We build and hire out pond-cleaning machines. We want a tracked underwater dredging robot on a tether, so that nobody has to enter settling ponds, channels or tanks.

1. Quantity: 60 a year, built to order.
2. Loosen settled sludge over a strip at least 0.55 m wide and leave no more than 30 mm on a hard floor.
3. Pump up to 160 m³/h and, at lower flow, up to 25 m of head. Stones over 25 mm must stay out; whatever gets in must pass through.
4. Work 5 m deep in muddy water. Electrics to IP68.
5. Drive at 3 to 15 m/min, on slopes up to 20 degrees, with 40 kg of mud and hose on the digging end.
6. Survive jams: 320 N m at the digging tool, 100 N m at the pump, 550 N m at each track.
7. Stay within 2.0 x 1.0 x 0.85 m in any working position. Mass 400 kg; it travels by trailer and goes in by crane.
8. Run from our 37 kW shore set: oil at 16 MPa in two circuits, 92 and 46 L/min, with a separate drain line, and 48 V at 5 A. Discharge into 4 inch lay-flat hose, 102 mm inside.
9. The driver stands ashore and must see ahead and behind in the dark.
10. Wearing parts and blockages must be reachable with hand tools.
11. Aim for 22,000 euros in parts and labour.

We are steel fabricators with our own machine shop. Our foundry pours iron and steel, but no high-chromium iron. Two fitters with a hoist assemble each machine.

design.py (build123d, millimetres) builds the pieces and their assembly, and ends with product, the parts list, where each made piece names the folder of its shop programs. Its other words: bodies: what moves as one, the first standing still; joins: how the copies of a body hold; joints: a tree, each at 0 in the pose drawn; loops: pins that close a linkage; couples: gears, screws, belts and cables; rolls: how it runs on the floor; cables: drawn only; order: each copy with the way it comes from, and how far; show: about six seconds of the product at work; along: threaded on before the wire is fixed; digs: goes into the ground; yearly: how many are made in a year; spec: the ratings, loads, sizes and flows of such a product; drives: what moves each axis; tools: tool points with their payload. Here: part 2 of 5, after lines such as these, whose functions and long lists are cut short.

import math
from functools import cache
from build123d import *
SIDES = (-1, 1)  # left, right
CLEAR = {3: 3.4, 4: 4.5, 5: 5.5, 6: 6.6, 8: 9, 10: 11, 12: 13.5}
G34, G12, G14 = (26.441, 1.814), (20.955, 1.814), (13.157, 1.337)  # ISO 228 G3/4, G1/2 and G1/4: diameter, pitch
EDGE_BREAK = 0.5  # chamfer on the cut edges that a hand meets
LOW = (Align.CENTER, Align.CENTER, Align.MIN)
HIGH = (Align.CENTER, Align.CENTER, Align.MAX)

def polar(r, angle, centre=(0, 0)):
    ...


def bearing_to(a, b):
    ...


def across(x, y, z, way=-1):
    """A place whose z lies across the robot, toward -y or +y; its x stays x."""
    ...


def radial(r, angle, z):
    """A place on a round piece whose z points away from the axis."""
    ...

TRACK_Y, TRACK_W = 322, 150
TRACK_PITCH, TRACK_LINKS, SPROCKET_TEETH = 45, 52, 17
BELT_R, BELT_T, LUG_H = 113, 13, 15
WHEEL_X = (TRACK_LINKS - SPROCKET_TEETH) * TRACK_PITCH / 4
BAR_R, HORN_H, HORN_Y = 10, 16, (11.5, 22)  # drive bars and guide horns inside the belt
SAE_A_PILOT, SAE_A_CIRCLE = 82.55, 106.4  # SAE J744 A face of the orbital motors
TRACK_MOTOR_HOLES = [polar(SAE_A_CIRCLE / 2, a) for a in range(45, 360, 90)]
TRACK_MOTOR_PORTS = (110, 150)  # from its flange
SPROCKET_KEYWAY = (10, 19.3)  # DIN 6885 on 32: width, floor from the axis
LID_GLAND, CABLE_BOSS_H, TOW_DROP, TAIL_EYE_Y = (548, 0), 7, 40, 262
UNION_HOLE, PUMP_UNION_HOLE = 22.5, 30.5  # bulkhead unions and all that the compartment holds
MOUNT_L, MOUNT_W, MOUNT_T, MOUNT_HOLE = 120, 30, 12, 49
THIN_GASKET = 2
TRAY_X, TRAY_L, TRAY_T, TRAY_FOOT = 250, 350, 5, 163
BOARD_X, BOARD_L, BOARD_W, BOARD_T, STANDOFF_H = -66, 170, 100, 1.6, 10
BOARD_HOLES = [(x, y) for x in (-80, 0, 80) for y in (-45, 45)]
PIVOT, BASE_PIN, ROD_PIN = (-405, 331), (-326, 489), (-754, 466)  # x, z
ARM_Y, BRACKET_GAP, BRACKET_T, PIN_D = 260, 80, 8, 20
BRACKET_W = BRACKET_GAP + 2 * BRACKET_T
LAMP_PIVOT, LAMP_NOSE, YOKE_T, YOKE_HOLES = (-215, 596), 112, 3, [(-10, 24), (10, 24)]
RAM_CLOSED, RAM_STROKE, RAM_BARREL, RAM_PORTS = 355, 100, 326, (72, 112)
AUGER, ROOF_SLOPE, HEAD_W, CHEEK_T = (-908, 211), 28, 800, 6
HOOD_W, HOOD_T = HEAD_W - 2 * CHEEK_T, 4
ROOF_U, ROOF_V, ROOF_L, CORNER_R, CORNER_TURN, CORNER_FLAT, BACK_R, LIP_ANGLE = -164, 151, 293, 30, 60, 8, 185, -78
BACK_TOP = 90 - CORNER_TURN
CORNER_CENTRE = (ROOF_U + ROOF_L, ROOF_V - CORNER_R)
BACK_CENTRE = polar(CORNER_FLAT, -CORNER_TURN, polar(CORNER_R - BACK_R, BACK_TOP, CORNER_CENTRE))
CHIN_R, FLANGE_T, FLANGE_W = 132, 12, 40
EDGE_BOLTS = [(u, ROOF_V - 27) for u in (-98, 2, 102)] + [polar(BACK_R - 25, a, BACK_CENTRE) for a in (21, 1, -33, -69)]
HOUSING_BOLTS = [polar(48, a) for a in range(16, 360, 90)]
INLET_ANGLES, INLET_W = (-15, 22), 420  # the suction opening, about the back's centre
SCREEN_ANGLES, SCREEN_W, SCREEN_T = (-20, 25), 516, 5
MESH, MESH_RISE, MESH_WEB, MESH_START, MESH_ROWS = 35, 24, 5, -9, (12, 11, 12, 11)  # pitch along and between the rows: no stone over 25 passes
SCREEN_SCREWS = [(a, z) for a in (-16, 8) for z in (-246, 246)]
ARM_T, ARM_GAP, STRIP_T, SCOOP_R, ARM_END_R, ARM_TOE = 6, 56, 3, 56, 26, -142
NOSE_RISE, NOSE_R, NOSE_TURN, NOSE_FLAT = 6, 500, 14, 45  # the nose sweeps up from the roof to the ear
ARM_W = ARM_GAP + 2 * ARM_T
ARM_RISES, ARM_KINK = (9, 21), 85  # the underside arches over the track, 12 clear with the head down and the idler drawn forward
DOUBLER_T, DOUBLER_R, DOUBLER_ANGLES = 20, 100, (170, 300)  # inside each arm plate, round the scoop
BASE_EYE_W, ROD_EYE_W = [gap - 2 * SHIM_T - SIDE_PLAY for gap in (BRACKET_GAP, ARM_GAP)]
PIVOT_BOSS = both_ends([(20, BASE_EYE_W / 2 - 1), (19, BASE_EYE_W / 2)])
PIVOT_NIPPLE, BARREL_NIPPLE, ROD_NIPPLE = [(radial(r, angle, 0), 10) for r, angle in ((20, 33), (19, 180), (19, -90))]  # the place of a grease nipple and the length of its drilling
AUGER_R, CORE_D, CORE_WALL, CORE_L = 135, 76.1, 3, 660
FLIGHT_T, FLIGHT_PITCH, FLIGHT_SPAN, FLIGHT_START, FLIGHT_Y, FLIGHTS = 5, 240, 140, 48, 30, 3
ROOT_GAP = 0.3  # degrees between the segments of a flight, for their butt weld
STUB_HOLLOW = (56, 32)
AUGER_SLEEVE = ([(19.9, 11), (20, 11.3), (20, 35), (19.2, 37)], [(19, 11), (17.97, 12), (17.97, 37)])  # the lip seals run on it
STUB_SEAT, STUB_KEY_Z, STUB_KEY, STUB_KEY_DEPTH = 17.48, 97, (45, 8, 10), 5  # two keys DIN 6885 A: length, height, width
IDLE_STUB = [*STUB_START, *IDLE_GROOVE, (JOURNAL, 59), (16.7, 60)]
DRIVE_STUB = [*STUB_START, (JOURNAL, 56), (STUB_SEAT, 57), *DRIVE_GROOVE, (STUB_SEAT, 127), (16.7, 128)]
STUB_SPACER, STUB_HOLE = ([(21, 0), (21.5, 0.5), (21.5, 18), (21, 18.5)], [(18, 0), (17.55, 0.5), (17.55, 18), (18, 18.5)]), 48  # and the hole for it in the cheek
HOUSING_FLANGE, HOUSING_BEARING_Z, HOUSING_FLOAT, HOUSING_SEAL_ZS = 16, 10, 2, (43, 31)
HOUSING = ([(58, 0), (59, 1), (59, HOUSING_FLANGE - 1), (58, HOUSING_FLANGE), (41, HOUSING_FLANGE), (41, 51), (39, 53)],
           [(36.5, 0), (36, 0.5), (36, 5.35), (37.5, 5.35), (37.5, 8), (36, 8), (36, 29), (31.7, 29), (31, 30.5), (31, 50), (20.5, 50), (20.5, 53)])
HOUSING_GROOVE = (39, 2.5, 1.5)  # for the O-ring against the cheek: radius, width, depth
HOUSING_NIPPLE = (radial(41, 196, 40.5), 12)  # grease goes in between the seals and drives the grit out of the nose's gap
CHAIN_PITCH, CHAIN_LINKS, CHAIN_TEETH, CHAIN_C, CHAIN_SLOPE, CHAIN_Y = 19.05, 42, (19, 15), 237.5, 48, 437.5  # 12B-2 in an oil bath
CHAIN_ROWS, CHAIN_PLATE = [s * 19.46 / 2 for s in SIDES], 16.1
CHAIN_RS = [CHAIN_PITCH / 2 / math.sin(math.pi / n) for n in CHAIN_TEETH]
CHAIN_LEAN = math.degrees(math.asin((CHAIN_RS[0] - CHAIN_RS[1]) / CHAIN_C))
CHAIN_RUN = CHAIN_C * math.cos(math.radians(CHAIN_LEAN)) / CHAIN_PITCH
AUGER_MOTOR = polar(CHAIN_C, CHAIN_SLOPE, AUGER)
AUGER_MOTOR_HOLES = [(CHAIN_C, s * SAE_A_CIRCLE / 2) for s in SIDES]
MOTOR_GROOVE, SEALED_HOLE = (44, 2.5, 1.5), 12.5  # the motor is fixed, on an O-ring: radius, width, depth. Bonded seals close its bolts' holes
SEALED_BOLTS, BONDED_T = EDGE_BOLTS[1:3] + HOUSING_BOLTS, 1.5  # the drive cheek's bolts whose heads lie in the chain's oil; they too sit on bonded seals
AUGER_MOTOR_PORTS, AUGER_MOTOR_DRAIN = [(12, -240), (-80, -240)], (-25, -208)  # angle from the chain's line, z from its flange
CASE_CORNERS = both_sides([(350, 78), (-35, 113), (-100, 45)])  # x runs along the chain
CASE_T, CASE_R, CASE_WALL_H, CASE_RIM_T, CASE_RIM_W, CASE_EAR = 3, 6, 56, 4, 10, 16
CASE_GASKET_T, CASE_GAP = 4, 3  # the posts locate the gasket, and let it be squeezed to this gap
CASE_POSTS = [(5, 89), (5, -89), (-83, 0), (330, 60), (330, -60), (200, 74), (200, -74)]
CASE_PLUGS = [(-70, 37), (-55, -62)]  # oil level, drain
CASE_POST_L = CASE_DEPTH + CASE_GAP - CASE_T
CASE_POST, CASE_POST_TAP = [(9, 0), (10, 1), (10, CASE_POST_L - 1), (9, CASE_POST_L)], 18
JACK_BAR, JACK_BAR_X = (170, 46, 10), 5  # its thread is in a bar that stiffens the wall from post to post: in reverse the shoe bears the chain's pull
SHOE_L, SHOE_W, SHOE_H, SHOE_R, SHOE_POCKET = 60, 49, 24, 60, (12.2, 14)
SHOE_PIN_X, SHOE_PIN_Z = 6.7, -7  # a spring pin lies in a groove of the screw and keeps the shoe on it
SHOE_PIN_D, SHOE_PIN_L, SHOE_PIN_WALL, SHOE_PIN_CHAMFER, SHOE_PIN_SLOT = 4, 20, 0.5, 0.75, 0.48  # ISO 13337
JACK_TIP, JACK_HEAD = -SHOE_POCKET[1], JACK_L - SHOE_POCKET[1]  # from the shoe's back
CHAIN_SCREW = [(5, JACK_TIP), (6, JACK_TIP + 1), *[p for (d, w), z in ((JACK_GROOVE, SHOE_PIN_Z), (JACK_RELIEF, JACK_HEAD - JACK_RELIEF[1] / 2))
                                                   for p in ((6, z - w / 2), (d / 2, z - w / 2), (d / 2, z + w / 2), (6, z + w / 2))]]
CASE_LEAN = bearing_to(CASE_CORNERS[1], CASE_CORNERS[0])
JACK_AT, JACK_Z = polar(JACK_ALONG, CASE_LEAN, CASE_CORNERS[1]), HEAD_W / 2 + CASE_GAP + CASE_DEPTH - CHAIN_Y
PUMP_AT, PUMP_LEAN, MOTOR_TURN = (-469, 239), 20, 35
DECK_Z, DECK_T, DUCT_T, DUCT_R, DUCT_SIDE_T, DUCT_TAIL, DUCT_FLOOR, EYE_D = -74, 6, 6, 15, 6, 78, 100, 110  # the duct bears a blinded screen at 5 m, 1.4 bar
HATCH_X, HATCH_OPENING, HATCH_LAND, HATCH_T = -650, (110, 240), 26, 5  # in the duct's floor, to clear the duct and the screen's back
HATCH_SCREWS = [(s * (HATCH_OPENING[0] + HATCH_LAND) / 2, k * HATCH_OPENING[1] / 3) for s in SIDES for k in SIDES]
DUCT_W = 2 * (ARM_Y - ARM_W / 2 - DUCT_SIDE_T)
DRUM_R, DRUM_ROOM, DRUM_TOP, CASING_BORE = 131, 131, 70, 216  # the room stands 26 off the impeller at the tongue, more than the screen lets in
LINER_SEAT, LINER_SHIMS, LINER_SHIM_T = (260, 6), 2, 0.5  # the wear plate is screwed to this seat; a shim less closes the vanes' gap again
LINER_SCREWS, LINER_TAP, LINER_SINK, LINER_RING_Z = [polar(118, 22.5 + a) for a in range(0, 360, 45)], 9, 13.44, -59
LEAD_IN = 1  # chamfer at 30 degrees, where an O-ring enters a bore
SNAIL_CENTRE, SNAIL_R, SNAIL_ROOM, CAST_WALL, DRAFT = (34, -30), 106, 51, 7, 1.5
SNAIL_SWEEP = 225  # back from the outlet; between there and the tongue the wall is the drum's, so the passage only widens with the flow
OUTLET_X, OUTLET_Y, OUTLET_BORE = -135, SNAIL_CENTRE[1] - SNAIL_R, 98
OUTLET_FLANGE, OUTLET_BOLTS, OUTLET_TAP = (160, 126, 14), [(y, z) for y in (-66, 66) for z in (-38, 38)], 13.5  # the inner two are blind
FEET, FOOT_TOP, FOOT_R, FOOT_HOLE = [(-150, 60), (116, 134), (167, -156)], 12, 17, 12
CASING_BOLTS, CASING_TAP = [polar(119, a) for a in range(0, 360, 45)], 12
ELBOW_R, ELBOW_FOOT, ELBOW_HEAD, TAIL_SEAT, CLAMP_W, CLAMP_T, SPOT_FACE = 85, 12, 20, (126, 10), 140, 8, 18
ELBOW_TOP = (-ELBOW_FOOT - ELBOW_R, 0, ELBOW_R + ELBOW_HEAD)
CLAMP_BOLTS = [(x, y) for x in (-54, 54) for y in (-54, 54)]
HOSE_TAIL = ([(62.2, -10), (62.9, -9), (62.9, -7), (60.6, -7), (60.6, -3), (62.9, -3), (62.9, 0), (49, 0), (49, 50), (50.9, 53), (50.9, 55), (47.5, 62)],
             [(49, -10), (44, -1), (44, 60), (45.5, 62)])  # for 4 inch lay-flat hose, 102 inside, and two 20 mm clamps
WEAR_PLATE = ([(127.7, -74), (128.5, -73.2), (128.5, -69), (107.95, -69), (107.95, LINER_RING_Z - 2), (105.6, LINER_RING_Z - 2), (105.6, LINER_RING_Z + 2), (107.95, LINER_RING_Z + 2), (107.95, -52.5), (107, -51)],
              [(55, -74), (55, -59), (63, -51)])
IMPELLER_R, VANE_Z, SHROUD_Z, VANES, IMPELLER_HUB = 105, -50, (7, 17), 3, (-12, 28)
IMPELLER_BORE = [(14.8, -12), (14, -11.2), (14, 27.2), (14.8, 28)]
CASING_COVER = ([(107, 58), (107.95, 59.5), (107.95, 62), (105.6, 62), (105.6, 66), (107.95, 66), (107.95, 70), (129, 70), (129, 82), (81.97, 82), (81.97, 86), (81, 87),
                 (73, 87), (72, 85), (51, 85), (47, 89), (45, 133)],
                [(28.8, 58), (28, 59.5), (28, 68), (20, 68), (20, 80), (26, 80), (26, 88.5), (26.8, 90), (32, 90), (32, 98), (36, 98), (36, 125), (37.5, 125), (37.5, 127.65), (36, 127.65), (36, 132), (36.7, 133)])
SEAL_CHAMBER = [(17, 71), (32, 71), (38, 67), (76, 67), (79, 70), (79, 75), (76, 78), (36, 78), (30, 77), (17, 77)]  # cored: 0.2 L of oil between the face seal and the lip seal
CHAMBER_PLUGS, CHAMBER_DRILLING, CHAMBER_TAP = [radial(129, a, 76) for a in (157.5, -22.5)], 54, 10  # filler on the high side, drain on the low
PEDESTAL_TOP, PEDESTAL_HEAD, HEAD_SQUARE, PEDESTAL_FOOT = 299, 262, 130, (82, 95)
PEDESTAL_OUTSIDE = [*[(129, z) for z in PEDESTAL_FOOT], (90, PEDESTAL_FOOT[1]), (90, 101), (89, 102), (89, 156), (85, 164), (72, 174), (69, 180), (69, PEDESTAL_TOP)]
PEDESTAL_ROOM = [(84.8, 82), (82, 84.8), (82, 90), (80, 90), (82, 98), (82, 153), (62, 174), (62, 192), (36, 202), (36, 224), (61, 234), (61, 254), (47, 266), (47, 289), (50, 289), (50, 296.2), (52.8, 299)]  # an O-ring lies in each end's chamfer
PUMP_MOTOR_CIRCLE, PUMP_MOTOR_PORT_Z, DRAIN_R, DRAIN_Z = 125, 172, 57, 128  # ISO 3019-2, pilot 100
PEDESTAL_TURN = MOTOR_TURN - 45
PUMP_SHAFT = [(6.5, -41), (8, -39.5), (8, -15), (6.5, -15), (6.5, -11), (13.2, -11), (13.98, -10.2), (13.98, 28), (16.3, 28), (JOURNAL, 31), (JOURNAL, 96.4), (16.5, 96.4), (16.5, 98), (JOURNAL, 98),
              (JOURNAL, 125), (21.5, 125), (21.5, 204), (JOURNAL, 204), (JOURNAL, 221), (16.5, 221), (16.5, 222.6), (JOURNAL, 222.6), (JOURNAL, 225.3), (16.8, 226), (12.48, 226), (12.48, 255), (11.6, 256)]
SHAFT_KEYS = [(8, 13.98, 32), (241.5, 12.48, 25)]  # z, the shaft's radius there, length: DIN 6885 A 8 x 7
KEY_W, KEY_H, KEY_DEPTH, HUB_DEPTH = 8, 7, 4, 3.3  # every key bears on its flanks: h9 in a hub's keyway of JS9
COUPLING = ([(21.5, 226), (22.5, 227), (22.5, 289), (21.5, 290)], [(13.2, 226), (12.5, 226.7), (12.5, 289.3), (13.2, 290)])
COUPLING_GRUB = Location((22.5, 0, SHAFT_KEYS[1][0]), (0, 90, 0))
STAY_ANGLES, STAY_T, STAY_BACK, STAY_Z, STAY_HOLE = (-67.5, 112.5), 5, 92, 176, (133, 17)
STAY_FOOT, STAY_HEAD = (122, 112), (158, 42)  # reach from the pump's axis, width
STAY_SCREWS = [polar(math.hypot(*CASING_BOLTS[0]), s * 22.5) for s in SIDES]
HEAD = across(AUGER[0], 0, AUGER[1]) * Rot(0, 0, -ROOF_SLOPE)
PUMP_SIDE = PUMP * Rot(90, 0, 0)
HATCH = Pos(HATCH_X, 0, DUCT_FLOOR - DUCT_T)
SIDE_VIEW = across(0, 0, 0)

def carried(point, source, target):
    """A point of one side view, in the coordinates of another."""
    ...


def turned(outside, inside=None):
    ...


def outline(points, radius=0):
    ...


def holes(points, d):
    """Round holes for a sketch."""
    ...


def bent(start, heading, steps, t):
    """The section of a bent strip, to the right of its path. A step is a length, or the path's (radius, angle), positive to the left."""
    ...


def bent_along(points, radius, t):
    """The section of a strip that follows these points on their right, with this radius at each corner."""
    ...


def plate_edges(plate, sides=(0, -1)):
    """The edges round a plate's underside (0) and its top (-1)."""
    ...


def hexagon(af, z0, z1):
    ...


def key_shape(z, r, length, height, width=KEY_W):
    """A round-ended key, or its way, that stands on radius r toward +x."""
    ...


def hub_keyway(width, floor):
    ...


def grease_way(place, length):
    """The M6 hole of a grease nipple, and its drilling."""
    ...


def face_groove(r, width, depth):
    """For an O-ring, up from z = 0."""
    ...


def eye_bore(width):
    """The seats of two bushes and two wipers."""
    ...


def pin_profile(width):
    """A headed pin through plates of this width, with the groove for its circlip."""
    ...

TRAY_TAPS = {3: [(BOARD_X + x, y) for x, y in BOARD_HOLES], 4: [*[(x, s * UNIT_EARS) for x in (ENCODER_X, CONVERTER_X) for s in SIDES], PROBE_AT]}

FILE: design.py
TRAY_SCREWS = [(s * TRAY_FOOT, k * MOUNT_HOLE) for s in SIDES for k in SIDES]


def make_tray():
    with BuildPart() as tray:
        with BuildSketch():
            RectangleRounded(TRAY_L, MOUNT_L + 4, 6)
            add(holes(TRAY_SCREWS, CLEAR[8]), mode=Mode.SUBTRACT)
            for d, points in TRAY_TAPS.items():
                add(holes(points, d), mode=Mode.SUBTRACT)
        extrude(amount=-TRAY_T)
    return tray.part


def make_driver_board():
    with BuildPart() as board:
        with BuildSketch():
            Rectangle(BOARD_L, BOARD_W)
            add(holes(BOARD_HOLES, 3.2), mode=Mode.SUBTRACT)
        extrude(amount=BOARD_T)
    return board.part


# ================================================================ head
def head_outline():
    """The cheek's outline: roof, corner, back, chin and front edge."""
    chin = (BACK_CENTRE[0], BACK_CENTRE[1] - BACK_R + CHIN_R)
    brow = (ROOF_U, ROOF_V)
    leaves = bearing_to(chin, brow) + math.degrees(math.acos(CHIN_R / math.dist(chin, brow)))
    with BuildSketch() as shape:
        with BuildLine():
            Polyline(polar(CHIN_R, leaves, chin), brow, polar(CORNER_R, 90, CORNER_CENTRE))
            ThreePointArc(*[polar(CORNER_R, a, CORNER_CENTRE) for a in (90, 60, BACK_TOP)])
            Line(polar(CORNER_R, BACK_TOP, CORNER_CENTRE), polar(BACK_R, BACK_TOP, BACK_CENTRE))
            ThreePointArc(*[polar(BACK_R, a, BACK_CENTRE) for a in (BACK_TOP, -30, -90)])
            ThreePointArc(*[polar(CHIN_R, a, chin) for a in (270, 225, leaves)])
        make_face()
    return shape.sketch


def hood_section(t):
    return bent((ROOF_U, ROOF_V), 0, [ROOF_L, (CORNER_R, -CORNER_TURN), CORNER_FLAT, (BACK_R, LIP_ANGLE - BACK_TOP)], t)


def on_back(r, angle, z):
    """A place on the hood's rolled back; its z points at the back's centre."""
    return Location(Plane((*polar(r, angle, BACK_CENTRE), z), x_dir=(0, 0, 1), z_dir=(*polar(-1, angle), 0)))


def hood_shell():
    with BuildPart() as hood:
        extrude(hood_section(HOOD_T), HOOD_W / 2, both=True)
        extrude(outline([BACK_CENTRE, *[polar(BACK_R + 30, a, BACK_CENTRE) for a in INLET_ANGLES]]), INLET_W / 2, both=True, mode=Mode.SUBTRACT)
        with Locations(*[on_back(BACK_R, a, z) for a, z in SCREEN_SCREWS]):
            Hole(CLEAR[6] / 2, 2 * HOOD_T)
    return hood.part


def make_hood():
    with BuildPart() as hood:
        add(hood_shell())
        brow, lip = hood.faces().sort_by(Axis.X)[0], hood.faces().sort_by(Axis.Y)[0]
        chamfer([edge for face in (brow, lip) for edge in face.edges().filter_by(Axis.Z)], EDGE_BREAK)
    return hood.part


def make_hood_flange():
    inside = offset(head_outline(), -HOOD_T)
    with BuildPart() as plate:
        with BuildSketch():
            add(inside)
            add(outline([(-120, 200), (-120, ROOF_V - HOOD_T - FLANGE_W), (250, ROOF_V - HOOD_T - FLANGE_W), (250, 200)]), mode=Mode.INTERSECT)
            add(bent(polar(BACK_R - HOOD_T, BACK_TOP, BACK_CENTRE), BACK_TOP - 90, [(BACK_R - HOOD_T, LIP_ANGLE - BACK_TOP)], FLANGE_W))
            add(outline([(105, 110), polar(BACK_R - HOOD_T - FLANGE_W, BACK_TOP - 6, BACK_CENTRE), (145, 110)]))
            add(holes(EDGE_BOLTS, 12), mode=Mode.SUBTRACT)
        extrude(amount=FLANGE_T / 2, both=True)
    return plate.part


def make_cheek():
    with BuildPart() as cheek:
        with BuildSketch():
            add(head_outline())
            add(holes(EDGE_BOLTS + HOUSING_BOLTS, CLEAR[12]), mode=Mode.SUBTRACT)
        extrude(amount=CHEEK_T / 2, both=True)
        chamfer(plate_edges(cheek), EDGE_BREAK)
    return cheek.part


def make_drive_cheek():
    with BuildPart() as cheek:
        with BuildSketch():
            add(head_outline())
            with Locations(Rot(0, 0, ROOF_SLOPE + CHAIN_SLOPE)):
                add(outline(CASE_CORNERS, CASE_R))
                for points, d in (([(CHAIN_C, 0)], SAE_A_PILOT + 0.4), (AUGER_MOTOR_HOLES, SEALED_HOLE), (CASE_POSTS, CLEAR[10])):
                    add(holes(points, d), mode=Mode.SUBTRACT)
            Circle(STUB_HOLE / 2, mode=Mode.SUBTRACT)
            add([holes(SEALED_BOLTS, SEALED_HOLE), holes([p for p in EDGE_BOLTS if p not in SEALED_BOLTS], CLEAR[12])], mode=Mode.SUBTRACT)
        extrude(amount=CHEEK_T / 2, both=True)
        chamfer(plate_edges(cheek), EDGE_BREAK)
    return cheek.part


def make_chain_case():
    """The case's outer plate; two walls, the posts and the rim are seal-welded to it."""
    with BuildPart() as plate:
        with BuildSketch():
            add(outline(CASE_CORNERS, CASE_R))
            add(holes(CASE_PLUGS, 10.5), mode=Mode.SUBTRACT)
        extrude(amount=CASE_T)
        chamfer(plate_edges(plate, [0]), EDGE_BREAK)
    return plate.part


def make_case_wall():
    half = CASE_CORNERS[2::-1]
    with BuildPart() as wall:
        extrude(bent_along([(half[0][0], 0), *half, (half[-1][0], 0)], CASE_R, CASE_T), CASE_WALL_H / 2, both=True)
    return wall.part


def on_case_wall(z):
    """Where the chain's screw comes through the upper wall; its z points out, its x along the wall."""
    return Location((*JACK_AT, z), (0, 0, CASE_LEAN)) * Rot(-90, 0, 0)


def make_upper_case_wall():
    with BuildPart() as wall:
        add(make_case_wall())
        with Locations(on_case_wall(JACK_Z - CASE_T - CASE_WALL_H / 2)):
            Hole(SEALED_HOLE / 2, 2 * CASE_T)
    return wall.part


def make_tension_bar():
    """It lies along the middle of the wall, with its thread on the z axis."""
    with BuildPart() as bar:
        with Locations((JACK_BAR_X, JACK_Z - CASE_T - CASE_WALL_H / 2)):
            Box(*JACK_BAR, align=LOW)
        Hole(6)
    return bar.part


def make_chain_screw():
    af, high = HEX_HEADS[12]
    with BuildPart() as screw:
        add(turned(CHAIN_SCREW))
        add(hexagon(af, JACK_HEAD, JACK_HEAD + high))
    return screw.part


SHOE_END = SHOE_R - math.sqrt(SHOE_R**2 - SHOE_L**2 / 4) - SHOE_H


def make_chain_shoe():
    """Its back lies on z = 0. The case's plate keeps it from turning."""
    x = SHOE_L / 2
    with BuildPart() as shoe:
        with BuildSketch(Plane.XZ):
            with BuildLine():
                Polyline((-x, SHOE_END), (-x, 0), (x, 0), (x, SHOE_END))
                ThreePointArc((x, SHOE_END), (0, -SHOE_H), (-x, SHOE_END))
            make_face()
        extrude(amount=SHOE_W / 2, both=True)
        Hole(SHOE_POCKET[0] / 2, SHOE_POCKET[1])
        with Locations(across(SHOE_PIN_X, 0, SHOE_PIN_Z)):
            Hole(SHOE_PIN_D / 2)
    return shoe.part


def case_joint(hole):
    """The band on which the case seals, with an ear round each post."""
    inner = offset(outline(CASE_CORNERS), -CASE_RIM_W, kind=Kind.INTERSECTION)
    with BuildSketch() as opening:
        add(inner)
        add(holes(CASE_POSTS, 2 * CASE_EAR), mode=Mode.SUBTRACT)
        fillet(opening.vertices(), 3)
    with BuildSketch() as shape:
        add(outline(CASE_CORNERS, CASE_R))
        add([opening.sketch, holes(CASE_POSTS, hole)], mode=Mode.SUBTRACT)
    return shape.sketch


def make_case_rim():
    with BuildPart() as rim:
        extrude(case_joint(20.2), CASE_RIM_T, dir=(0, 0, 1))
    return rim.part


def make_case_gasket():
    with BuildPart() as gasket:
        extrude(case_joint(21), CASE_GASKET_T, dir=(0, 0, 1))
    return gasket.part


def make_case_post():
    with BuildPart() as post:
        add(turned(CASE_POST))
        with Locations((0, 0, CASE_POST_L)):
            Hole(5, CASE_POST_TAP)
    return post.part


MESH_PLACES = [(MESH_START + math.degrees(row * MESH_RISE / (BACK_R - HOOD_T - SCREEN_T / 2)), (k - (count - 1) / 2) * MESH) for row, count in enumerate(MESH_ROWS) for k in range(count)]


def mesh_cell(web):
    """One opening of the honeycomb; x lies along its row."""
    tip = (MESH_RISE**2 + MESH**2 / 4) / (2 * MESH_RISE)
    half = [(MESH / 2, tip - MESH_RISE), (MESH / 2, MESH_RISE - tip), (0, tip)]
    return offset(outline([*half, *[(-x, -y) for x, y in half]]), -web / 2, kind=Kind.INTERSECTION)


def make_screen():
    r, cell = BACK_R - HOOD_T, mesh_cell(MESH_WEB - 0.5)
    with BuildPart() as screen:
        extrude(bent(polar(r, SCREEN_ANGLES[1], BACK_CENTRE), SCREEN_ANGLES[1] - 90, [(r, SCREEN_ANGLES[0] - SCREEN_ANGLES[1])], SCREEN_T), SCREEN_W / 2, both=True)
        with BuildSketch(*[Plane(on_back(r + 1, a, z)) for a, z in MESH_PLACES]):
            add(cell)
        extrude(amount=2 * SCREEN_T, taper=3, mode=Mode.SUBTRACT)  # rolling widens the holes toward the pump
        with Locations(*[on_back(r, a, z) for a, z in SCREEN_SCREWS]):
            Hole(CLEAR[6] / 2, 2 * SCREEN_T)
    return screen.part


# The arms are drawn in the robot's x and z. The auger's motor lies in the scoop under the cylinder's ear.
ARM_TOP = bearing_to(AUGER_MOTOR, PIVOT) + math.degrees(math.asin((SCOOP_R + ARM_END_R) / math.dist(AUGER_MOTOR, PIVOT)))
ARM_NOSE = carried((ARM_TOE, ROOF_V + 4), HEAD, SIDE_VIEW)
ARM_HEEL = polar(ARM_END_R, ARM_RISES[0] - 90, PIVOT)
ARM_ARCH = polar(-ARM_KINK, ARM_RISES[0], ARM_HEEL)
NOSE_END = polar(NOSE_R, NOSE_RISE + NOSE_TURN - 90, polar(NOSE_R, NOSE_RISE + 90, ARM_NOSE))
ARM_KNEE = polar(NOSE_FLAT, NOSE_RISE + NOSE_TURN, NOSE_END)


def arm_outline():
    ear_r, up = math.dist(AUGER_MOTOR, ROD_PIN) - SCOOP_R, bearing_to(AUGER_MOTOR, ROD_PIN)
    ear = bearing_to(ROD_PIN, ARM_KNEE) % 360 - math.degrees(math.acos(ear_r / math.dist(ROD_PIN, ARM_KNEE)))
    with BuildSketch() as shape:
        with BuildLine():
            Polyline(ARM_HEEL, ARM_ARCH, polar(-270, ARM_RISES[1], ARM_ARCH), AUGER, carried((ARM_TOE, ROOF_V - 10), HEAD, SIDE_VIEW), ARM_NOSE)
            RadiusArc(ARM_NOSE, NOSE_END, -NOSE_R)
            Polyline(NOSE_END, ARM_KNEE, polar(ear_r, ear, ROD_PIN))
            ThreePointArc(*[polar(ear_r, a, ROD_PIN) for a in (ear, 20, up - 180)])
            ThreePointArc(*[polar(SCOOP_R, a, AUGER_MOTOR) for a in (up, 190, ARM_TOP - 90)])
            Line(polar(SCOOP_R, ARM_TOP - 90, AUGER_MOTOR), polar(ARM_END_R, ARM_TOP + 90, PIVOT))
            ThreePointArc(*[polar(ARM_END_R, a, PIVOT) for a in (ARM_TOP + 90, 10, ARM_RISES[0] - 90)])
        make_face()
        with Locations(Location((*AUGER, 0), (0, 0, -ROOF_SLOPE))):
            add(head_outline(), mode=Mode.SUBTRACT)
    return shape.sketch


def arm_top_section():
    return bent(polar(SCOOP_R, ARM_TOP - 210, AUGER_MOTOR), ARM_TOP - 120, [(SCOOP_R, 120), 285], STRIP_T)


def make_arm_plate():
    with BuildPart() as arm:
        with BuildSketch():
            add(arm_outline())
            add(holes([PIVOT], 40.2), mode=Mode.SUBTRACT)
            add(holes([ROD_PIN], PIN_D), mode=Mode.SUBTRACT)
        extrude(amount=ARM_T / 2, both=True)
    return arm.part


def make_arm_doubler():
    """It fills the neck between the scoop and the hood's roof, where the cylinder's pull bends the arm most."""
    first, last = DOUBLER_ANGLES
    with BuildPart() as doubler:
        with BuildSketch():
            add(bent(polar(DOUBLER_R, last, AUGER_MOTOR), last - 90, [(DOUBLER_R, first - last)], DOUBLER_R - SCOOP_R))
            add(arm_outline(), mode=Mode.INTERSECT)
            add(arm_top_section(), mode=Mode.SUBTRACT)
        extrude(amount=DOUBLER_T / 2, both=True)
    return doubler.part


def arm_strip(section):
    with BuildPart() as strip:
        extrude(section, ARM_GAP / 2, both=True)
    return strip.part


def make_arm_nose():
    return arm_strip(bent(ARM_NOSE, NOSE_RISE, [(NOSE_R, NOSE_TURN), NOSE_FLAT], STRIP_T))


def make_arm_top():
    return arm_strip(arm_top_section())


def make_arm_bottom():
    return arm_strip(bent(ARM_ARCH, ARM_RISES[1] + 180, [222], STRIP_T))


def make_pivot_boss():
    with BuildPart() as boss:
        add(turned(PIVOT_BOSS, eye_bore(BASE_EYE_W)))
        add(grease_way(*PIVOT_NIPPLE), mode=Mode.SUBTRACT)
    return boss.part


def make_rod_pin():
    return turned(pin_profile(ARM_W))


# The suction duct, in the pump's x and z, with a level floor
DUCT_BACK = carried(BACK_CENTRE, HEAD, PUMP_SIDE)


def duct_floor(x):
    """The z of the duct's inner floor at this x."""
    return (DUCT_FLOOR - PUMP_AT[1] + x * math.sin(math.radians(PUMP_LEAN))) / math.cos(math.radians(PUMP_LEAN))


def make_duct_side():
    with BuildPart() as side:
        with BuildSketch():
            add(outline([(-300, duct_floor(-300) - 9), (DUCT_TAIL + 10, duct_floor(DUCT_TAIL + 10) - 9), (DUCT_TAIL + 10, DECK_Z + 6), (-10, DECK_Z + 6), (-40, 62), (-80, 62), (-165, DECK_Z + 6), (-300, DECK_Z + 6)]))
            with Locations(Location((*carried((0, 0), HEAD, PUMP_SIDE), 0), (0, 0, PUMP_LEAN - ROOF_SLOPE))):
                add(head_outline(), mode=Mode.SUBTRACT)
        extrude(amount=DUCT_SIDE_T / 2, both=True)
    return side.part


def make_duct_floor():
    centre = carried(BACK_CENTRE, HEAD, SIDE_VIEW)
    start = carried((centre[0] + math.sqrt(BACK_R**2 - (centre[1] - DUCT_FLOOR) ** 2), DUCT_FLOOR), SIDE_VIEW, PUMP_SIDE)
    turn, corner = 90 - PUMP_LEAN, (DUCT_TAIL, duct_floor(DUCT_TAIL))
    setback = DUCT_R * math.tan(math.radians(turn / 2))
    with BuildPart() as floor:
        extrude(bent(start, PUMP_LEAN, [math.dist(start, corner) - setback, (DUCT_R, turn), DECK_Z - DECK_T - corner[1] - setback], DUCT_T), DUCT_W / 2, both=True)
        with BuildSketch(Plane(PUMP_SIDE.inverse() * HATCH)):
            RectangleRounded(*HATCH_OPENING, 20)
            add(holes(HATCH_SCREWS, CLEAR[8]))
        extrude(amount=DUCT_T, mode=Mode.SUBTRACT)
    return floor.part


def hatch_outline():
    with BuildSketch() as shape:
        RectangleRounded(*[side + 2 * HATCH_LAND for side in HATCH_OPENING], 20)
        add(holes(HATCH_SCREWS, CLEAR[8]), mode=Mode.SUBTRACT)
    return shape.sketch


def make_hatch():
    with BuildPart() as hatch:
        extrude(hatch_outline(), -HATCH_T)
        chamfer(plate_edges(hatch), EDGE_BREAK)
    return hatch.part


def make_hatch_gasket():
    with BuildPart() as gasket:
        with BuildSketch():
            add(hatch_outline())
            RectangleRounded(*HATCH_OPENING, 20, mode=Mode.SUBTRACT)
        extrude(amount=-THIN_GASKET)
    return gasket.part


def make_pump_deck():
    front = DUCT_BACK[0] + math.sqrt(BACK_R**2 - min((z - DUCT_BACK[1]) ** 2 for z in (DECK_Z, DECK_Z - DECK_T)))
    w, tail = DUCT_W / 2, DUCT_TAIL + 10
    with BuildPart() as deck:
        with BuildSketch(Plane.XY.offset(DECK_Z)):
            add(outline([(front, -w), (tail, -w), (182, -170), (182, -136), (tail + 10, -70), (tail + 10, 70), (134, 116), (134, 150), (tail, w), (front, w)]))
            Circle(EYE_D / 2, mode=Mode.SUBTRACT)
            add(holes(FEET, FOOT_HOLE), mode=Mode.SUBTRACT)
        extrude(amount=-DECK_T)
    return deck.part


def make_auger_tube():
    with BuildPart() as tube:
        Cylinder(CORE_D / 2, CORE_L)
        Hole(CORE_D / 2 - CORE_WALL)
    return tube.part


def helicoid(hand, inner, outer, span):
    """The middle surface of a flight, centred on +x."""
    rise = FLIGHT_PITCH * span / 360
    edges = [Edge.make_helix(FLIGHT_PITCH, rise, r, lefthand=hand < 0) for r in (inner, outer)]
    return Face.make_surface_from_curves(*edges).moved(Location((0, 0, -rise / 2), (0, 0, -hand * span / 2)))


def flight(hand):
    with BuildPart() as segment:
        thicken(helicoid(hand, CORE_D / 2, AUGER_R, FLIGHT_SPAN + 12), FLIGHT_T / 2, both=True)
        extrude(outline([(0, 0), *[polar(2 * AUGER_R, k * (FLIGHT_SPAN - ROOT_GAP) / 2) for k in (-1, 0, 1)]]), FLIGHT_PITCH, both=True, mode=Mode.INTERSECT)
    return segment.part


def make_left_flight():
    return flight(1)


def make_right_flight():
    return flight(-1)


def hollow_stub(profile):
    with BuildPart() as stub:
        add(turned(profile))
        with Locations((0, 0, profile[0][1])):
            Cylinder(STUB_HOLLOW[0] / 2, STUB_HOLLOW[1], align=LOW, mode=Mode.SUBTRACT)
    return stub.part

def make_idle_stub():
    return hollow_stub(IDLE_STUB)


def make_drive_stub():
    with BuildPart() as stub:
        add(hollow_stub(DRIVE_STUB))
        with PolarLocations(0, 2):
            add(key_shape(STUB_KEY_Z, STUB_SEAT - STUB_KEY_DEPTH, *STUB_KEY), mode=Mode.SUBTRACT)
    return stub.part


def make_auger_sleeve():
    return turned(*AUGER_SLEEVE)


def make_stub_spacer():
    return turned(*STUB_SPACER)


def make_bearing_housing():
    with BuildPart() as housing:
        add(turned(*HOUSING))
        with Locations(*HOUSING_BOLTS):
            Hole(6, HOUSING_FLANGE)
        add([face_groove(*HOUSING_GROOVE), grease_way(*HOUSING_NIPPLE)], mode=Mode.SUBTRACT)
    return housing.part


# ================================================================ pump
SLOPE = math.tan(math.radians(DRAFT))


def drafted(r, low, high):
    """A round column, widest at the parting."""
    return turned([(r + low * SLOPE, low), (r, 0), (r - high * SLOPE, high)])


def snail(r):
    with BuildPart() as part:
        with BuildSketch(Plane.XZ):
            with BuildLine():
                Polyline((SNAIL_R, r), (0, r), (0, -r), (SNAIL_R, -r))
                ThreePointArc((SNAIL_R, -r), (SNAIL_R + r, 0), (SNAIL_R, r))
            make_face()
        revolve(axis=Axis.Z, revolution_arc=SNAIL_SWEEP)
    return part.part.moved(Location((*SNAIL_CENTRE, 0), (0, 0, -90)))


def outlet_pipe(r, x):
    with BuildPart() as pipe:
        with Locations(Location((SNAIL_CENTRE[0], OUTLET_Y, 0), (0, -90, 0))):
            Cylinder(r, SNAIL_CENTRE[0] - x, rotation=(0, 0, 180), align=LOW)
    return pipe.part


def volute_body(stock=0):
    """The casting's outside, with stock on the faces that are machined. The outlet flange is thickest at the parting."""
    w, h, t = OUTLET_FLANGE
    face, back, lean, belly = OUTLET_X - stock, OUTLET_X + t, h / 2 * SLOPE, DRUM_ROOM + CAST_WALL
    with BuildPart() as body:
        with BuildSketch(Plane.YZ.offset(face - 5)):
            with Locations((OUTLET_Y, 0)):
                add(outlet_outline())
        extrude(amount=t + 15)
        with BuildSketch(Plane.XZ):
            add(outline([(face, -h / 2), (back, -h / 2), (back + lean, 0), (back, h / 2), (face, h / 2), *([(face - lean, 0)] if stock else [])]))
        extrude(amount=-2 * OUTLET_Y, mode=Mode.INTERSECT)
        add(outlet_pipe(OUTLET_BORE / 2 + CAST_WALL, OUTLET_X + 5))
        add(snail(SNAIL_ROOM + CAST_WALL))
        add(drafted(DRUM_R, DECK_Z + LINER_SEAT[1] - stock, DRUM_TOP + stock))
        add(turned([(belly - 11, -57), (belly, -47), (belly + 1.3, 0), (belly, 44), (belly - 11, 54)]))
        with Locations((back + 4, OUTLET_Y + OUTLET_BOLTS[-1][0])):
            add(drafted(11, -48, 48))  # it backs the flange's two blind holes
        for foot, web in zip(FEET, (22, 10, 10)):  # each lug runs into the casing
            with BuildSketch(mode=Mode.PRIVATE) as lug:
                with Locations(Location((*foot, 0), (0, 0, bearing_to(foot, SNAIL_CENTRE))) * Pos(web / 2, 0)):
                    SlotCenterToCenter(web, 2 * FOOT_R)
            for height in (FOOT_TOP + 2.5, DECK_Z - stock):
                extrude(lug.sketch, height, taper=DRAFT)
    return body.part


def volute_room(past=0):
    with BuildPart() as room:
        add(turned([(DRUM_ROOM - 7, -50.5), (DRUM_ROOM, -43.5), (DRUM_ROOM + 1, 0), (DRUM_ROOM, 40), (DRUM_ROOM - 7, 47)]))
        add(snail(SNAIL_ROOM))
        add(outlet_pipe(OUTLET_BORE / 2, OUTLET_X - 1 - past))
    return room.part


def lead_in(d):
    return turned([(d / 2, -LEAD_IN / math.tan(math.radians(30))), (d / 2 + LEAD_IN, 0)])


def make_volute():
    with BuildPart() as volute:
        add(volute_body())
        add(volute_room(), mode=Mode.SUBTRACT)
        Hole(CASING_BORE / 2)
        with Locations((0, 0, DRUM_TOP)):
            add(lead_in(CASING_BORE), mode=Mode.SUBTRACT)
        with Locations((0, 0, DECK_Z)):
            Hole(LINER_SEAT[0] / 2, LINER_SEAT[1])
        with Locations(Location((0, 0, DECK_Z + LINER_SEAT[1]), (180, 0, 0))):
            add(lead_in(CASING_BORE), mode=Mode.SUBTRACT)
            with Locations(*LINER_SCREWS):
                Hole(3, LINER_TAP)
        with Locations(*[(x, y, FOOT_TOP) for x, y in FEET]):
            Hole(FOOT_HOLE / 2)
            Cylinder(FOOT_R + 0.9, 10, align=LOW, mode=Mode.SUBTRACT)
        with Locations(*[(x, y, DRUM_TOP) for x, y in CASING_BOLTS]):
            Hole(4, CASING_TAP)
        for y, z in OUTLET_BOLTS:
            with Locations(Location((OUTLET_X, OUTLET_Y + y, z), (0, 90, 0))):
                Hole(5, OUTLET_TAP if y > 0 else OUTLET_FLANGE[2] + 2)
    return volute.part


def elbow_tube(r, past=0):
    with BuildPart() as tube:
        with BuildSketch(Plane.YZ.offset(-ELBOW_FOOT)):
            Circle(r)
        revolve(axis=Axis((-ELBOW_FOOT, 0, ELBOW_R), (0, 1, 0)), revolution_arc=90)
        if past:
            with Locations(Location((-ELBOW_FOOT, 0, 0), (0, 90, 0))):
                Cylinder(r, ELBOW_FOOT + past, rotation=(0, 0, 90), align=LOW)
            with Locations((ELBOW_TOP[0], 0, ELBOW_R)):
                Cylinder(r, ELBOW_HEAD + past, rotation=(0, 0, 90), align=LOW)
    return tube.part


def elbow_flange(shape, back, stock):
    """A flange under z = 0, with stock on its face."""
    with BuildPart() as part:
        extrude(Pos(0, 0, -40) * shape, 50 if stock else 40, dir=(0, 0, 1))
        add(roof(-back, stock, 90), mode=Mode.INTERSECT)
    return part.part


def elbow_body(stock=0):
    with BuildPart() as body:
        add(elbow_tube(OUTLET_BORE / 2 + CAST_WALL))
        with Locations(Rot(0, 90, 0)):
            add(elbow_flange(outlet_outline().rotate(Axis.Z, 90), ELBOW_FOOT + 0.5, stock))
        with Locations(ELBOW_TOP):
            add(elbow_flange(clamp_outline(), ELBOW_HEAD, stock))
    return body.part


def outlet_outline():
    w, h, _ = OUTLET_FLANGE
    half = [(w / 2 - 1.5, 8 - h / 2), (w / 2, 0), (w / 2 - 1.5, h / 2 - 8)]
    return outline([(0, -h / 2), *half, (0, h / 2), *[(-x, y) for x, y in half[::-1]]], 12)


def clamp_outline():
    r = CLAMP_W / 2
    return outline([(r + 2, 0), (r - 1, r), (1 - r, r), (-r - 2, 0), (1 - r, -r), (r - 1, -r)], 14)


def make_outlet_elbow():
    with BuildPart() as elbow:
        add(elbow_body())
        add(elbow_tube(OUTLET_BORE / 2, 1), mode=Mode.SUBTRACT)
        with Locations(ELBOW_TOP):
            Hole(TAIL_SEAT[0] / 2, TAIL_SEAT[1])
            add(lead_in(TAIL_SEAT[0]), mode=Mode.SUBTRACT)
            with Locations(*CLAMP_BOLTS):
                Hole(5, ELBOW_HEAD + 3)
        with Locations(*[Location((0, y, z), (0, 90, 0)) for y, z in OUTLET_BOLTS]):
            Hole(CLEAR[10] / 2, ELBOW_FOOT + 1)
        with Locations(*[Location((-ELBOW_FOOT, y, z), (0, -90, 0)) for y, z in OUTLET_BOLTS]):
            Cylinder(SPOT_FACE / 2, 10, align=LOW, mode=Mode.SUBTRACT)
    return elbow.part


def make_outlet_gasket():
    with BuildPart() as gasket:
        with BuildSketch():
            add(outlet_outline())
            Circle(OUTLET_BORE / 2 + 1, mode=Mode.SUBTRACT)
            add(holes(OUTLET_BOLTS, CLEAR[10]), mode=Mode.SUBTRACT)
        extrude(amount=THIN_GASKET)
    return gasket.part


def make_hose_tail():
    return turned(*HOSE_TAIL)


def make_tail_clamp():
    with BuildPart() as clamp:
        with BuildSketch():
            add(clamp_outline())
            Circle(52, mode=Mode.SUBTRACT)
            add(holes(CLAMP_BOLTS, CLEAR[10]), mode=Mode.SUBTRACT)
        extrude(amount=CLAMP_T)
    return clamp.part


def make_wear_plate():
    with BuildPart() as plate:
        add(turned(*WEAR_PLATE))
        with Locations(*[Location((x, y, DECK_Z), (180, 0, 0)) for x, y in LINER_SCREWS]):
            CounterSinkHole(CLEAR[6] / 2, LINER_SINK / 2, counter_sink_angle=90)
    return plate.part


def make_wear_shim():
    with BuildPart() as shim:
        with BuildSketch():
            Circle(WEAR_PLATE[0][1][0])
            Circle(CASING_BORE / 2 + LEAD_IN, mode=Mode.SUBTRACT)
            add(holes(LINER_SCREWS, CLEAR[6]), mode=Mode.SUBTRACT)
        extrude(amount=LINER_SHIM_T)
    return shim.part


def impeller_body(stock=0):
    """Semi-open: three backward vanes under a shroud. It turns clockwise, seen from the motor."""
    (low, high), (z0, z1) = IMPELLER_HUB, SHROUD_Z
    with BuildPart() as body:
        add(turned([(27, low - stock), (28, z0 - 4), (32, z0), (IMPELLER_R - 0.4, z0), (IMPELLER_R, z1), (34, z1), (30.5, z1 + 3), (30, high + stock)]))
        with BuildSketch(Plane.XY.offset(z0)):
            with BuildLine(mode=Mode.PRIVATE) as camber:
                ThreePointArc(polar(46, 0), polar(68, 50), polar(IMPELLER_R - 7, 95))
            with PolarLocations(0, VANES):
                SlotArc(camber.edge(), 12)
        extrude(amount=VANE_Z - stock - z0, taper=DRAFT)
    return body.part


def make_impeller():
    with BuildPart() as impeller:
        add(impeller_body())
        add(turned(IMPELLER_BORE), mode=Mode.SUBTRACT)
        add(hub_keyway(KEY_W, 14 + HUB_DEPTH), mode=Mode.SUBTRACT)
    return impeller.part


def make_casing_cover():
    with BuildPart() as cover:
        add(turned(*CASING_COVER))
        add(turned(SEAL_CHAMBER), mode=Mode.SUBTRACT)
        with Locations(*CASING_BOLTS):
            Hole(CLEAR[8] / 2)
        with Locations(*CHAMBER_PLUGS):
            add(turned([(0, -CHAMBER_DRILLING - 2.1), (3.5, -CHAMBER_DRILLING), (3.5, -CHAMBER_TAP), (4, -CHAMBER_TAP), (4, 1)]), mode=Mode.SUBTRACT)
    return cover.part


PEDESTAL_BOLTS = [polar(math.hypot(*p), bearing_to((0, 0), p) - PEDESTAL_TURN) for p in CASING_BOLTS]
PUMP_MOTOR_BOLTS, PUMP_MOTOR_TAP = [polar(PUMP_MOTOR_CIRCLE / 2, a) for a in range(0, 360, 90)], 20
OIL_PLUGS = [radial(69, 180, 246), radial(89, 0, 114)]  # filler, drain


def roof(low, high, half):
    """A slab between two heights that thickens toward y = 0, where the mould parts."""
    with BuildPart() as slab:
        with BuildSketch(Plane.YZ):
            add(outline([(-half, low), (0, low - half * SLOPE), (half, low), (half, high), (0, high + half * SLOPE), (-half, high)]))
        extrude(amount=half, both=True)
    return slab.part


def pedestal_head(top):
    """The square head, corner to the parting."""
    with BuildPart() as head:
        with BuildSketch(Plane.XY.offset(PEDESTAL_HEAD - 5)):
            RectangleRounded(HEAD_SQUARE, HEAD_SQUARE, 10, rotation=45)
        extrude(amount=top + 5 - PEDESTAL_HEAD)
        add(roof(PEDESTAL_HEAD + 2, PEDESTAL_TOP + 2, 90), mode=Mode.INTERSECT)
    return head.part


def make_pedestal():
    with BuildPart() as pedestal:
        add(turned(PEDESTAL_OUTSIDE))
        add(pedestal_head(PEDESTAL_TOP))
        add(turned(PEDESTAL_ROOM), mode=Mode.SUBTRACT)
        with Locations(*[(x, y, PEDESTAL_FOOT[0]) for x, y in PEDESTAL_BOLTS]):
            Hole(CLEAR[8] / 2, 14)
        with Locations(*[(x, y, PEDESTAL_TOP) for x, y in PUMP_MOTOR_BOLTS]):
            Hole(5, PUMP_MOTOR_TAP)
        with Locations(*OIL_PLUGS):
            Hole(5, 12)
    return pedestal.part


def make_pump_shaft():
    with BuildPart() as shaft:
        add(turned(PUMP_SHAFT))
        for z, r, length in SHAFT_KEYS:
            add(key_shape(z, r - KEY_DEPTH, length, KEY_H), mode=Mode.SUBTRACT)
    return shaft.part


def make_coupling():
    with BuildPart() as sleeve:
        add(turned(*COUPLING))
        add(hub_keyway(KEY_W, 12.5 + HUB_DEPTH), mode=Mode.SUBTRACT)
        with Locations(COUPLING_GRUB):
            Hole(3, 10)
    return sleeve.part


def make_hose_stay():
    """A channel that opens away from the pedestal, along +x."""
    (foot, foot_w), (head, head_w), t, y = STAY_FOOT, STAY_HEAD, STAY_T, STAY_HOLE[1]
    low, high, web = PEDESTAL_FOOT[1], STAY_Z + t, STAY_BACK + t
    with BuildPart() as stay:
        extrude(Plane.XZ * bent((head, STAY_Z), 180, [head - web - t, (t, 90), STAY_Z - low - 3 * t, (t, 90), foot - web - t], t), foot_w / 2, both=True)
        with BuildSketch(Plane.YZ):
            left, right = [[(s * foot_w / 2, low), (s * foot_w / 2, low + 3 * t), (y + s * head_w / 2, low + 8 * t), (y + s * head_w / 2, high)] for s in SIDES]
            add(outline([*right, *left[::-1]]))
        extrude(amount=head, mode=Mode.INTERSECT)
        with Locations((*STAY_HOLE, high)):
            Hole(PUMP_UNION_HOLE / 2, 2 * t)
        with Locations(*[(*at, low) for at in STAY_SCREWS]):
            Hole(CLEAR[8] / 2, 2 * t)
    return stay.part


# ================================================================ bought units
def belt_place(k):
    """Link k of the track, from the top of the sprocket rearward; its y points out of the loop."""
    turn, run = SPROCKET_TEETH / 2, (TRACK_LINKS - SPROCKET_TEETH) / 2
    half, k = divmod(k, turn + run)
    x, angle = (WHEEL_X, -180 * k / turn) if k <= turn else (WHEEL_X - (k - turn) * TRACK_PITCH, 180)
    return Rot(0, 0, 180 * half) * Location((x, 0, 0), (0, 0, angle))


def make_track():
    tread = [(-15, 75), (-15, 38), (-30, 2), (-2, 2), (15, 32), (15, 75)]
    with BuildPart() as drive_bar:
        with Locations((0, BELT_R)):
            Cylinder(BAR_R, 2 * HORN_Y[0] + 1)
        with BuildSketch(*[Plane.XY.offset(z) for z in (HORN_Y[0], -HORN_Y[1])]):
            add(outline([(-13, BELT_R + 2), (-6, BELT_R - HORN_H), (6, BELT_R - HORN_H), (13, BELT_R + 2)]))
        extrude(amount=HORN_Y[1] - HORN_Y[0])
    lugs = []
    for s in SIDES:
        with BuildPart() as lug:
            extrude(Plane.XZ.offset(4 - BELT_R - BELT_T) * outline([(x, s * (z - 0.5)) for x, z in tread][::-s]), LUG_H + 4, dir=(0, 1, 0), taper=14)
        lugs.append(lug.part)
    with BuildPart() as track:
        with BuildSketch():
            SlotCenterToCenter(2 * WHEEL_X, 2 * (BELT_R + BELT_T))
            SlotCenterToCenter(2 * WHEEL_X, 2 * BELT_R, mode=Mode.SUBTRACT)
        extrude(amount=TRACK_W / 2, both=True)
        add([piece.moved(belt_place(k)) for k in range(TRACK_LINKS) for piece in (drive_bar.part, lugs[k % 2])])
    return track.part


TRACK_PORTS = [radial(52, 0, -z) for z in TRACK_MOTOR_PORTS]
AUGER_PORTS = [radial(54, -a, z) for a, z in AUGER_MOTOR_PORTS]
AUGER_DRAIN = radial(54, -AUGER_MOTOR_DRAIN[0], AUGER_MOTOR_DRAIN[1])
PUMP_PORTS = [radial(58, a, PUMP_MOTOR_PORT_Z) for a in (-90, 90)]
DRAIN_PORT = radial(DRAIN_R, 180, DRAIN_Z)


def orbital_motor(profile, ports, shaft_r):
    with BuildPart() as case:
        add(turned([*profile, (SAE_A_PILOT / 2, 0), (SAE_A_PILOT / 2, 5), (SAE_A_PILOT / 2 - 1, 6)]))
        with Locations(*ports):
            Cylinder(16, 22, align=HIGH)
            Cylinder(G12[0] / 2, 16, align=HIGH, mode=Mode.SUBTRACT)
        with Locations((0, 0, profile[0][1])), PolarLocations(35, 7):
            add(hexagon(13, -5, 0))  # tie bolts
        add(turned([(shaft_r + 4.05, -60), (shaft_r + 4.05, -40), (shaft_r + 0.05, -40), (shaft_r + 0.05, 10)]), mode=Mode.SUBTRACT)
    return case.part


def make_track_motor():
    with BuildPart() as motor:
        add(orbital_motor([(44, -182), (46, -180), (46, -70), (38, -60), (38, 0)], TRACK_PORTS, 20))
        with BuildSketch():
            RectangleRounded(104, 104, 14)
            Circle(30, mode=Mode.SUBTRACT)
            add(holes(TRACK_MOTOR_HOLES, 12), mode=Mode.SUBTRACT)
        extrude(amount=-18)
    return motor.part


def make_track_motor_shaft():
    with BuildPart() as shaft:
        add(turned([(24, -59.95), (24, -40.05), (20, -40.05), (20, 22), (15.98, 22), (15.98, 75), (15, 76)]))
        add(key_shape(49, 11, 45, 8, SPROCKET_KEYWAY[0]))  # DIN 6885 A 10 x 8
        with Locations((0, 0, 76)):
            Hole(6, 24)
    return shaft.part


def make_auger_motor():
    with BuildPart() as motor:
        add(orbital_motor([(48, -262), (52, -258), (52, -95), (36, -80), (36, 0)], AUGER_PORTS, 17))
        with BuildSketch():
            add(outline([(-14, 68), (-50, 20), (-50, -20), (-14, -68), (14, -68), (50, -20), (50, 20), (14, 68)], 10))
            Circle(30, mode=Mode.SUBTRACT)
            add(holes([(x - CHAIN_C, y) for x, y in AUGER_MOTOR_HOLES], CLEAR[12]), mode=Mode.SUBTRACT)
        extrude(amount=-14)
        with Locations((0, 0, -MOTOR_GROOVE[2])):
            add(face_groove(*MOTOR_GROOVE), mode=Mode.SUBTRACT)
        with Locations(AUGER_DRAIN):
            Cylinder(11, 18, align=HIGH)
            Cylinder(G14[0] / 2, 13, align=HIGH, mode=Mode.SUBTRACT)
    return motor.part


def make_auger_motor_shaft():
    with BuildPart() as shaft:
        add(turned([(21, -59.95), (21, -40.05), (17, -40.05), (17, 8.5), (12.48, 8.5), (12.48, 45), (11.5, 46)]))
        add(key_shape(27, 8.5, 32, KEY_H))  # DIN 6885 A 8 x 7
    return shaft.part


def make_pump_motor():
    with BuildPart() as motor:
        with BuildSketch():
            RectangleRounded(HEAD_SQUARE - 6, HEAD_SQUARE - 6, 8)
            with PolarLocations(PUMP_MOTOR_CIRCLE / 2, 4, 45):
                Circle(CLEAR[10] / 2, mode=Mode.SUBTRACT)
        extrude(amount=14)
        add(turned([(49, -8), (49.98, -7), (49.98, 14), (53, 14), (53, 132), (51.5, 132), (51.5, 134), (54, 134), (54, 186), (51, 190)]))  # a seam parts the rear cover from the body
        with BuildSketch(Plane.XY.offset(150)):  # the port block
            RectangleRounded(60, 116, 6)
        extrude(amount=56)
        with BuildSketch(Plane.XY.offset(DRAIN_Z)):  # a rib carries the drain's drilling down from the cover
            with Locations((-DRAIN_R / 2, 0)):
                RectangleRounded(DRAIN_R, 16, 3)
        extrude(amount=192 - DRAIN_Z)
        with Locations(*[radial(30, 180, 199) * Pos(0, y) for y in (-10, 0, 10)]):
            Hole(3, 2)  # plugged drillings
        with Locations(*PUMP_PORTS):
            Cylinder(19, 22, align=HIGH)
            Cylinder(G34[0] / 2, 18, align=HIGH, mode=Mode.SUBTRACT)
        with Locations(DRAIN_PORT):
            Cylinder(11, 18, align=HIGH)
            Cylinder(G14[0] / 2, 13, align=HIGH, mode=Mode.SUBTRACT)
        add(turned([(12.55, -8), (12.55, 40), (17.05, 40), (17.05, 60)]), mode=Mode.SUBTRACT)
    return motor.part


def make_pump_motor_shaft():
    with BuildPart() as shaft:
        add(turned([(11.5, -41), (12.48, -40), (12.48, 40.05), (17, 40.05), (17, 59.95)]))
        add(key_shape(-24, 8.5, 28, KEY_H))  # DIN 6885 A 8 x 7
    return shaft.part


RAM_MOUTHS = [Pos(x, 0, 32) for x in RAM_PORTS]


def make_ram_barrel():
    """The base pin lies along z, the rod points to +x. A pipe on the inner side brings the rod end's oil back to the second port."""
    with BuildPart() as barrel:
        with Locations(Rot(0, 90, 0)):
            add(turned([(14, 12), (25, 26), (25, RAM_BARREL - 16), (23, RAM_BARREL - 15), (23, RAM_BARREL - 13), (26, RAM_BARREL - 12), (26, RAM_BARREL - 2), (24, RAM_BARREL)]))  # the gland ends it
            add(turned([(20, 150), (20, 180 + RAM_STROKE), (12.55, 180 + RAM_STROKE), (12.55, RAM_BARREL)]), mode=Mode.SUBTRACT)
        Cylinder(19, BASE_EYE_W)
        add([turned(eye_bore(BASE_EYE_W)), grease_way(*BARREL_NIPPLE)], mode=Mode.SUBTRACT)
        with Locations(*RAM_MOUTHS):
            Cylinder(11, 16, align=HIGH)
        with Locations(Location((RAM_PORTS[1], 0, 26), (0, 90, 0))):
            Cylinder(4, 160, align=LOW)
        with Locations(*RAM_MOUTHS):
            Cylinder(G14[0] / 2, 13, align=HIGH, mode=Mode.SUBTRACT)
    return barrel.part


def make_ram_rod():
    tail = 150 - RAM_CLOSED
    with BuildPart() as rod:
        with Locations(Rot(0, 90, 0)):
            add(turned([(19.95, tail), (19.95, tail + 30), (12.5, tail + 30), (12.5, -24), (16, -24), (16, -8)]))
        Cylinder(19, ROD_EYE_W)
        add([turned(eye_bore(ROD_EYE_W)), grease_way(*ROD_NIPPLE)], mode=Mode.SUBTRACT)
    return rod.part


def chain_pins():
    (r1, r2), (n1, n2), pins = CHAIN_RS, CHAIN_TEETH, []
    wrap = n2 * (0.5 - CHAIN_LEAN / 180)
    back = CHAIN_LINKS - CHAIN_RUN - wrap - n1 * (0.5 + CHAIN_LEAN / 180)  # the links left for the way back
    for s in range(CHAIN_LINKS):
        if s < CHAIN_RUN:
            pins.append(polar(s * CHAIN_PITCH, -CHAIN_LEAN, polar(r1, 90 - CHAIN_LEAN)))
        elif s < CHAIN_RUN + wrap:
            pins.append(polar(r2, 90 - CHAIN_LEAN - (s - CHAIN_RUN) * 360 / n2, (CHAIN_C, 0)))
        elif s < CHAIN_RUN + wrap + back:
            pins.append(polar((s - CHAIN_RUN - wrap) * CHAIN_PITCH * CHAIN_RUN / back, 180 + CHAIN_LEAN, polar(r2, CHAIN_LEAN - 90, (CHAIN_C, 0))))
        else:
            pins.append(polar(r1, 90 - CHAIN_LEAN + (CHAIN_LINKS - s) * 360 / n1))
    return pins


def make_chain():
    pins = chain_pins()
    links = [Location(((p[0] + q[0]) / 2, (p[1] + q[1]) / 2, 0), (0, 0, bearing_to(p, q))) for p, q in zip(pins, pins[1:] + pins[:1])]
    with BuildPart() as chain:
        for first, z in ((0, 5.84), (1, 7.86)):  # inner and outer plates
            with BuildSketch(*[Plane.XY.offset(row + side) for row in CHAIN_ROWS for side in (z, -z - 1.8)]):
                with Locations(*links[first::2]):
                    SlotCenterToCenter(CHAIN_PITCH, CHAIN_PLATE)
            extrude(amount=1.8)
        with Locations(*pins):
            add(turned([(2.86, -21.1), *[(r, row + z) for row in CHAIN_ROWS for r, z in ((2.86, -5.84), (6.03, -5.84), (6.03, 5.84), (2.86, 5.84))], (2.86, 21.1)]))
    return chain.part


CHAIN_HUB, CHAIN_HUB_END, CHAIN_BORES, CHAIN_KEYWAYS, TOOTH_W = 34, 35, (17.5, 12.5), ((STUB_KEY[2], 2), (KEY_W, 1)), 10.8  # keyways: width, count
CHAIN_GRUB = radial(CHAIN_HUB, 0, 25)


def make_chain_wheel(k):
    r, bore, (width, count), half = CHAIN_RS[k], CHAIN_BORES[k], CHAIN_KEYWAYS[k], TOOTH_W / 2
    tooth = [(CHAIN_HUB, -half), (r - 5, -half), (r + 4.5, -3.1), (r + 4.5, 3.1), (r - 5, half), (CHAIN_HUB, half)]
    with BuildPart() as wheel:
        add(turned([*[(x, row + z) for row in CHAIN_ROWS for x, z in tooth][1:], (CHAIN_HUB, CHAIN_HUB_END)], [(bore, CHAIN_ROWS[0] - half), (bore, CHAIN_HUB_END)]))
        with BuildSketch():
            with PolarLocations(r, CHAIN_TEETH[k]):
                Circle(6.2)
                add(outline([(-2.6, -5.6), (6, -9.6), (6, 9.6), (-2.6, 5.6)]))
        extrude(amount=CHAIN_ROWS[1] + half, both=True, mode=Mode.SUBTRACT)
        with PolarLocations(0, count):
            add(hub_keyway(width, bore + HUB_DEPTH), mode=Mode.SUBTRACT)
        with Locations(CHAIN_GRUB):
            Hole(4, CHAIN_HUB - bore)
    return wheel.part


def cable_boss():
    """The gland on the back of a lamp or camera."""
    with BuildPart() as boss:
        add([hexagon(12, 0, 3), turned([(5.5, 0), (5.5, CABLE_BOSS_H - 2), (4, CABLE_BOSS_H)])])
    return boss.part


def make_front_pod(camera):
    """It faces +x; the yoke's screws lie on y. The lamp has three LEDs, the camera a lens in a ring of eight."""
    with BuildPart() as lamp:
        with Locations(Rot(0, 90, 0)):
            add(turned([(35, -14), (39, -10), (39, LAMP_NOSE - 28), (55, LAMP_NOSE - 22), (57, LAMP_NOSE - 19), (57, LAMP_NOSE - 13), (56, LAMP_NOSE - 12), (57, LAMP_NOSE - 11), (57, LAMP_NOSE - 4), (53, LAMP_NOSE)]))  # the bezel ends at a seam
            add(turned([(33, LAMP_NOSE - 18), (36, LAMP_NOSE - 7), (38, LAMP_NOSE - 7), (38, LAMP_NOSE - 2), (40, LAMP_NOSE)]), mode=Mode.SUBTRACT)
            with Locations((0, 0, LAMP_NOSE - 18)):
                with PolarLocations(*((25, 8) if camera else (18, 3)), 180):
                    Sphere(5 if camera else 9)
                if camera:
                    Cylinder(14, 9, align=LOW)
        with Locations(Location((-14, 0, 0), (0, -90, 0))):
            add(cable_boss())
        with Locations(across(0, 0, 0)):
            Cylinder(8, BRACKET_W - 2 * YOKE_T)
        with Locations(*[across(0, s * (BRACKET_W / 2 - YOKE_T), 0, s) for s in SIDES]):
            Hole(3, 12)
    return lamp.part


def make_glass(r):
    with BuildPart() as glass:
        Cylinder(r, 4, align=LOW)
    return glass.part
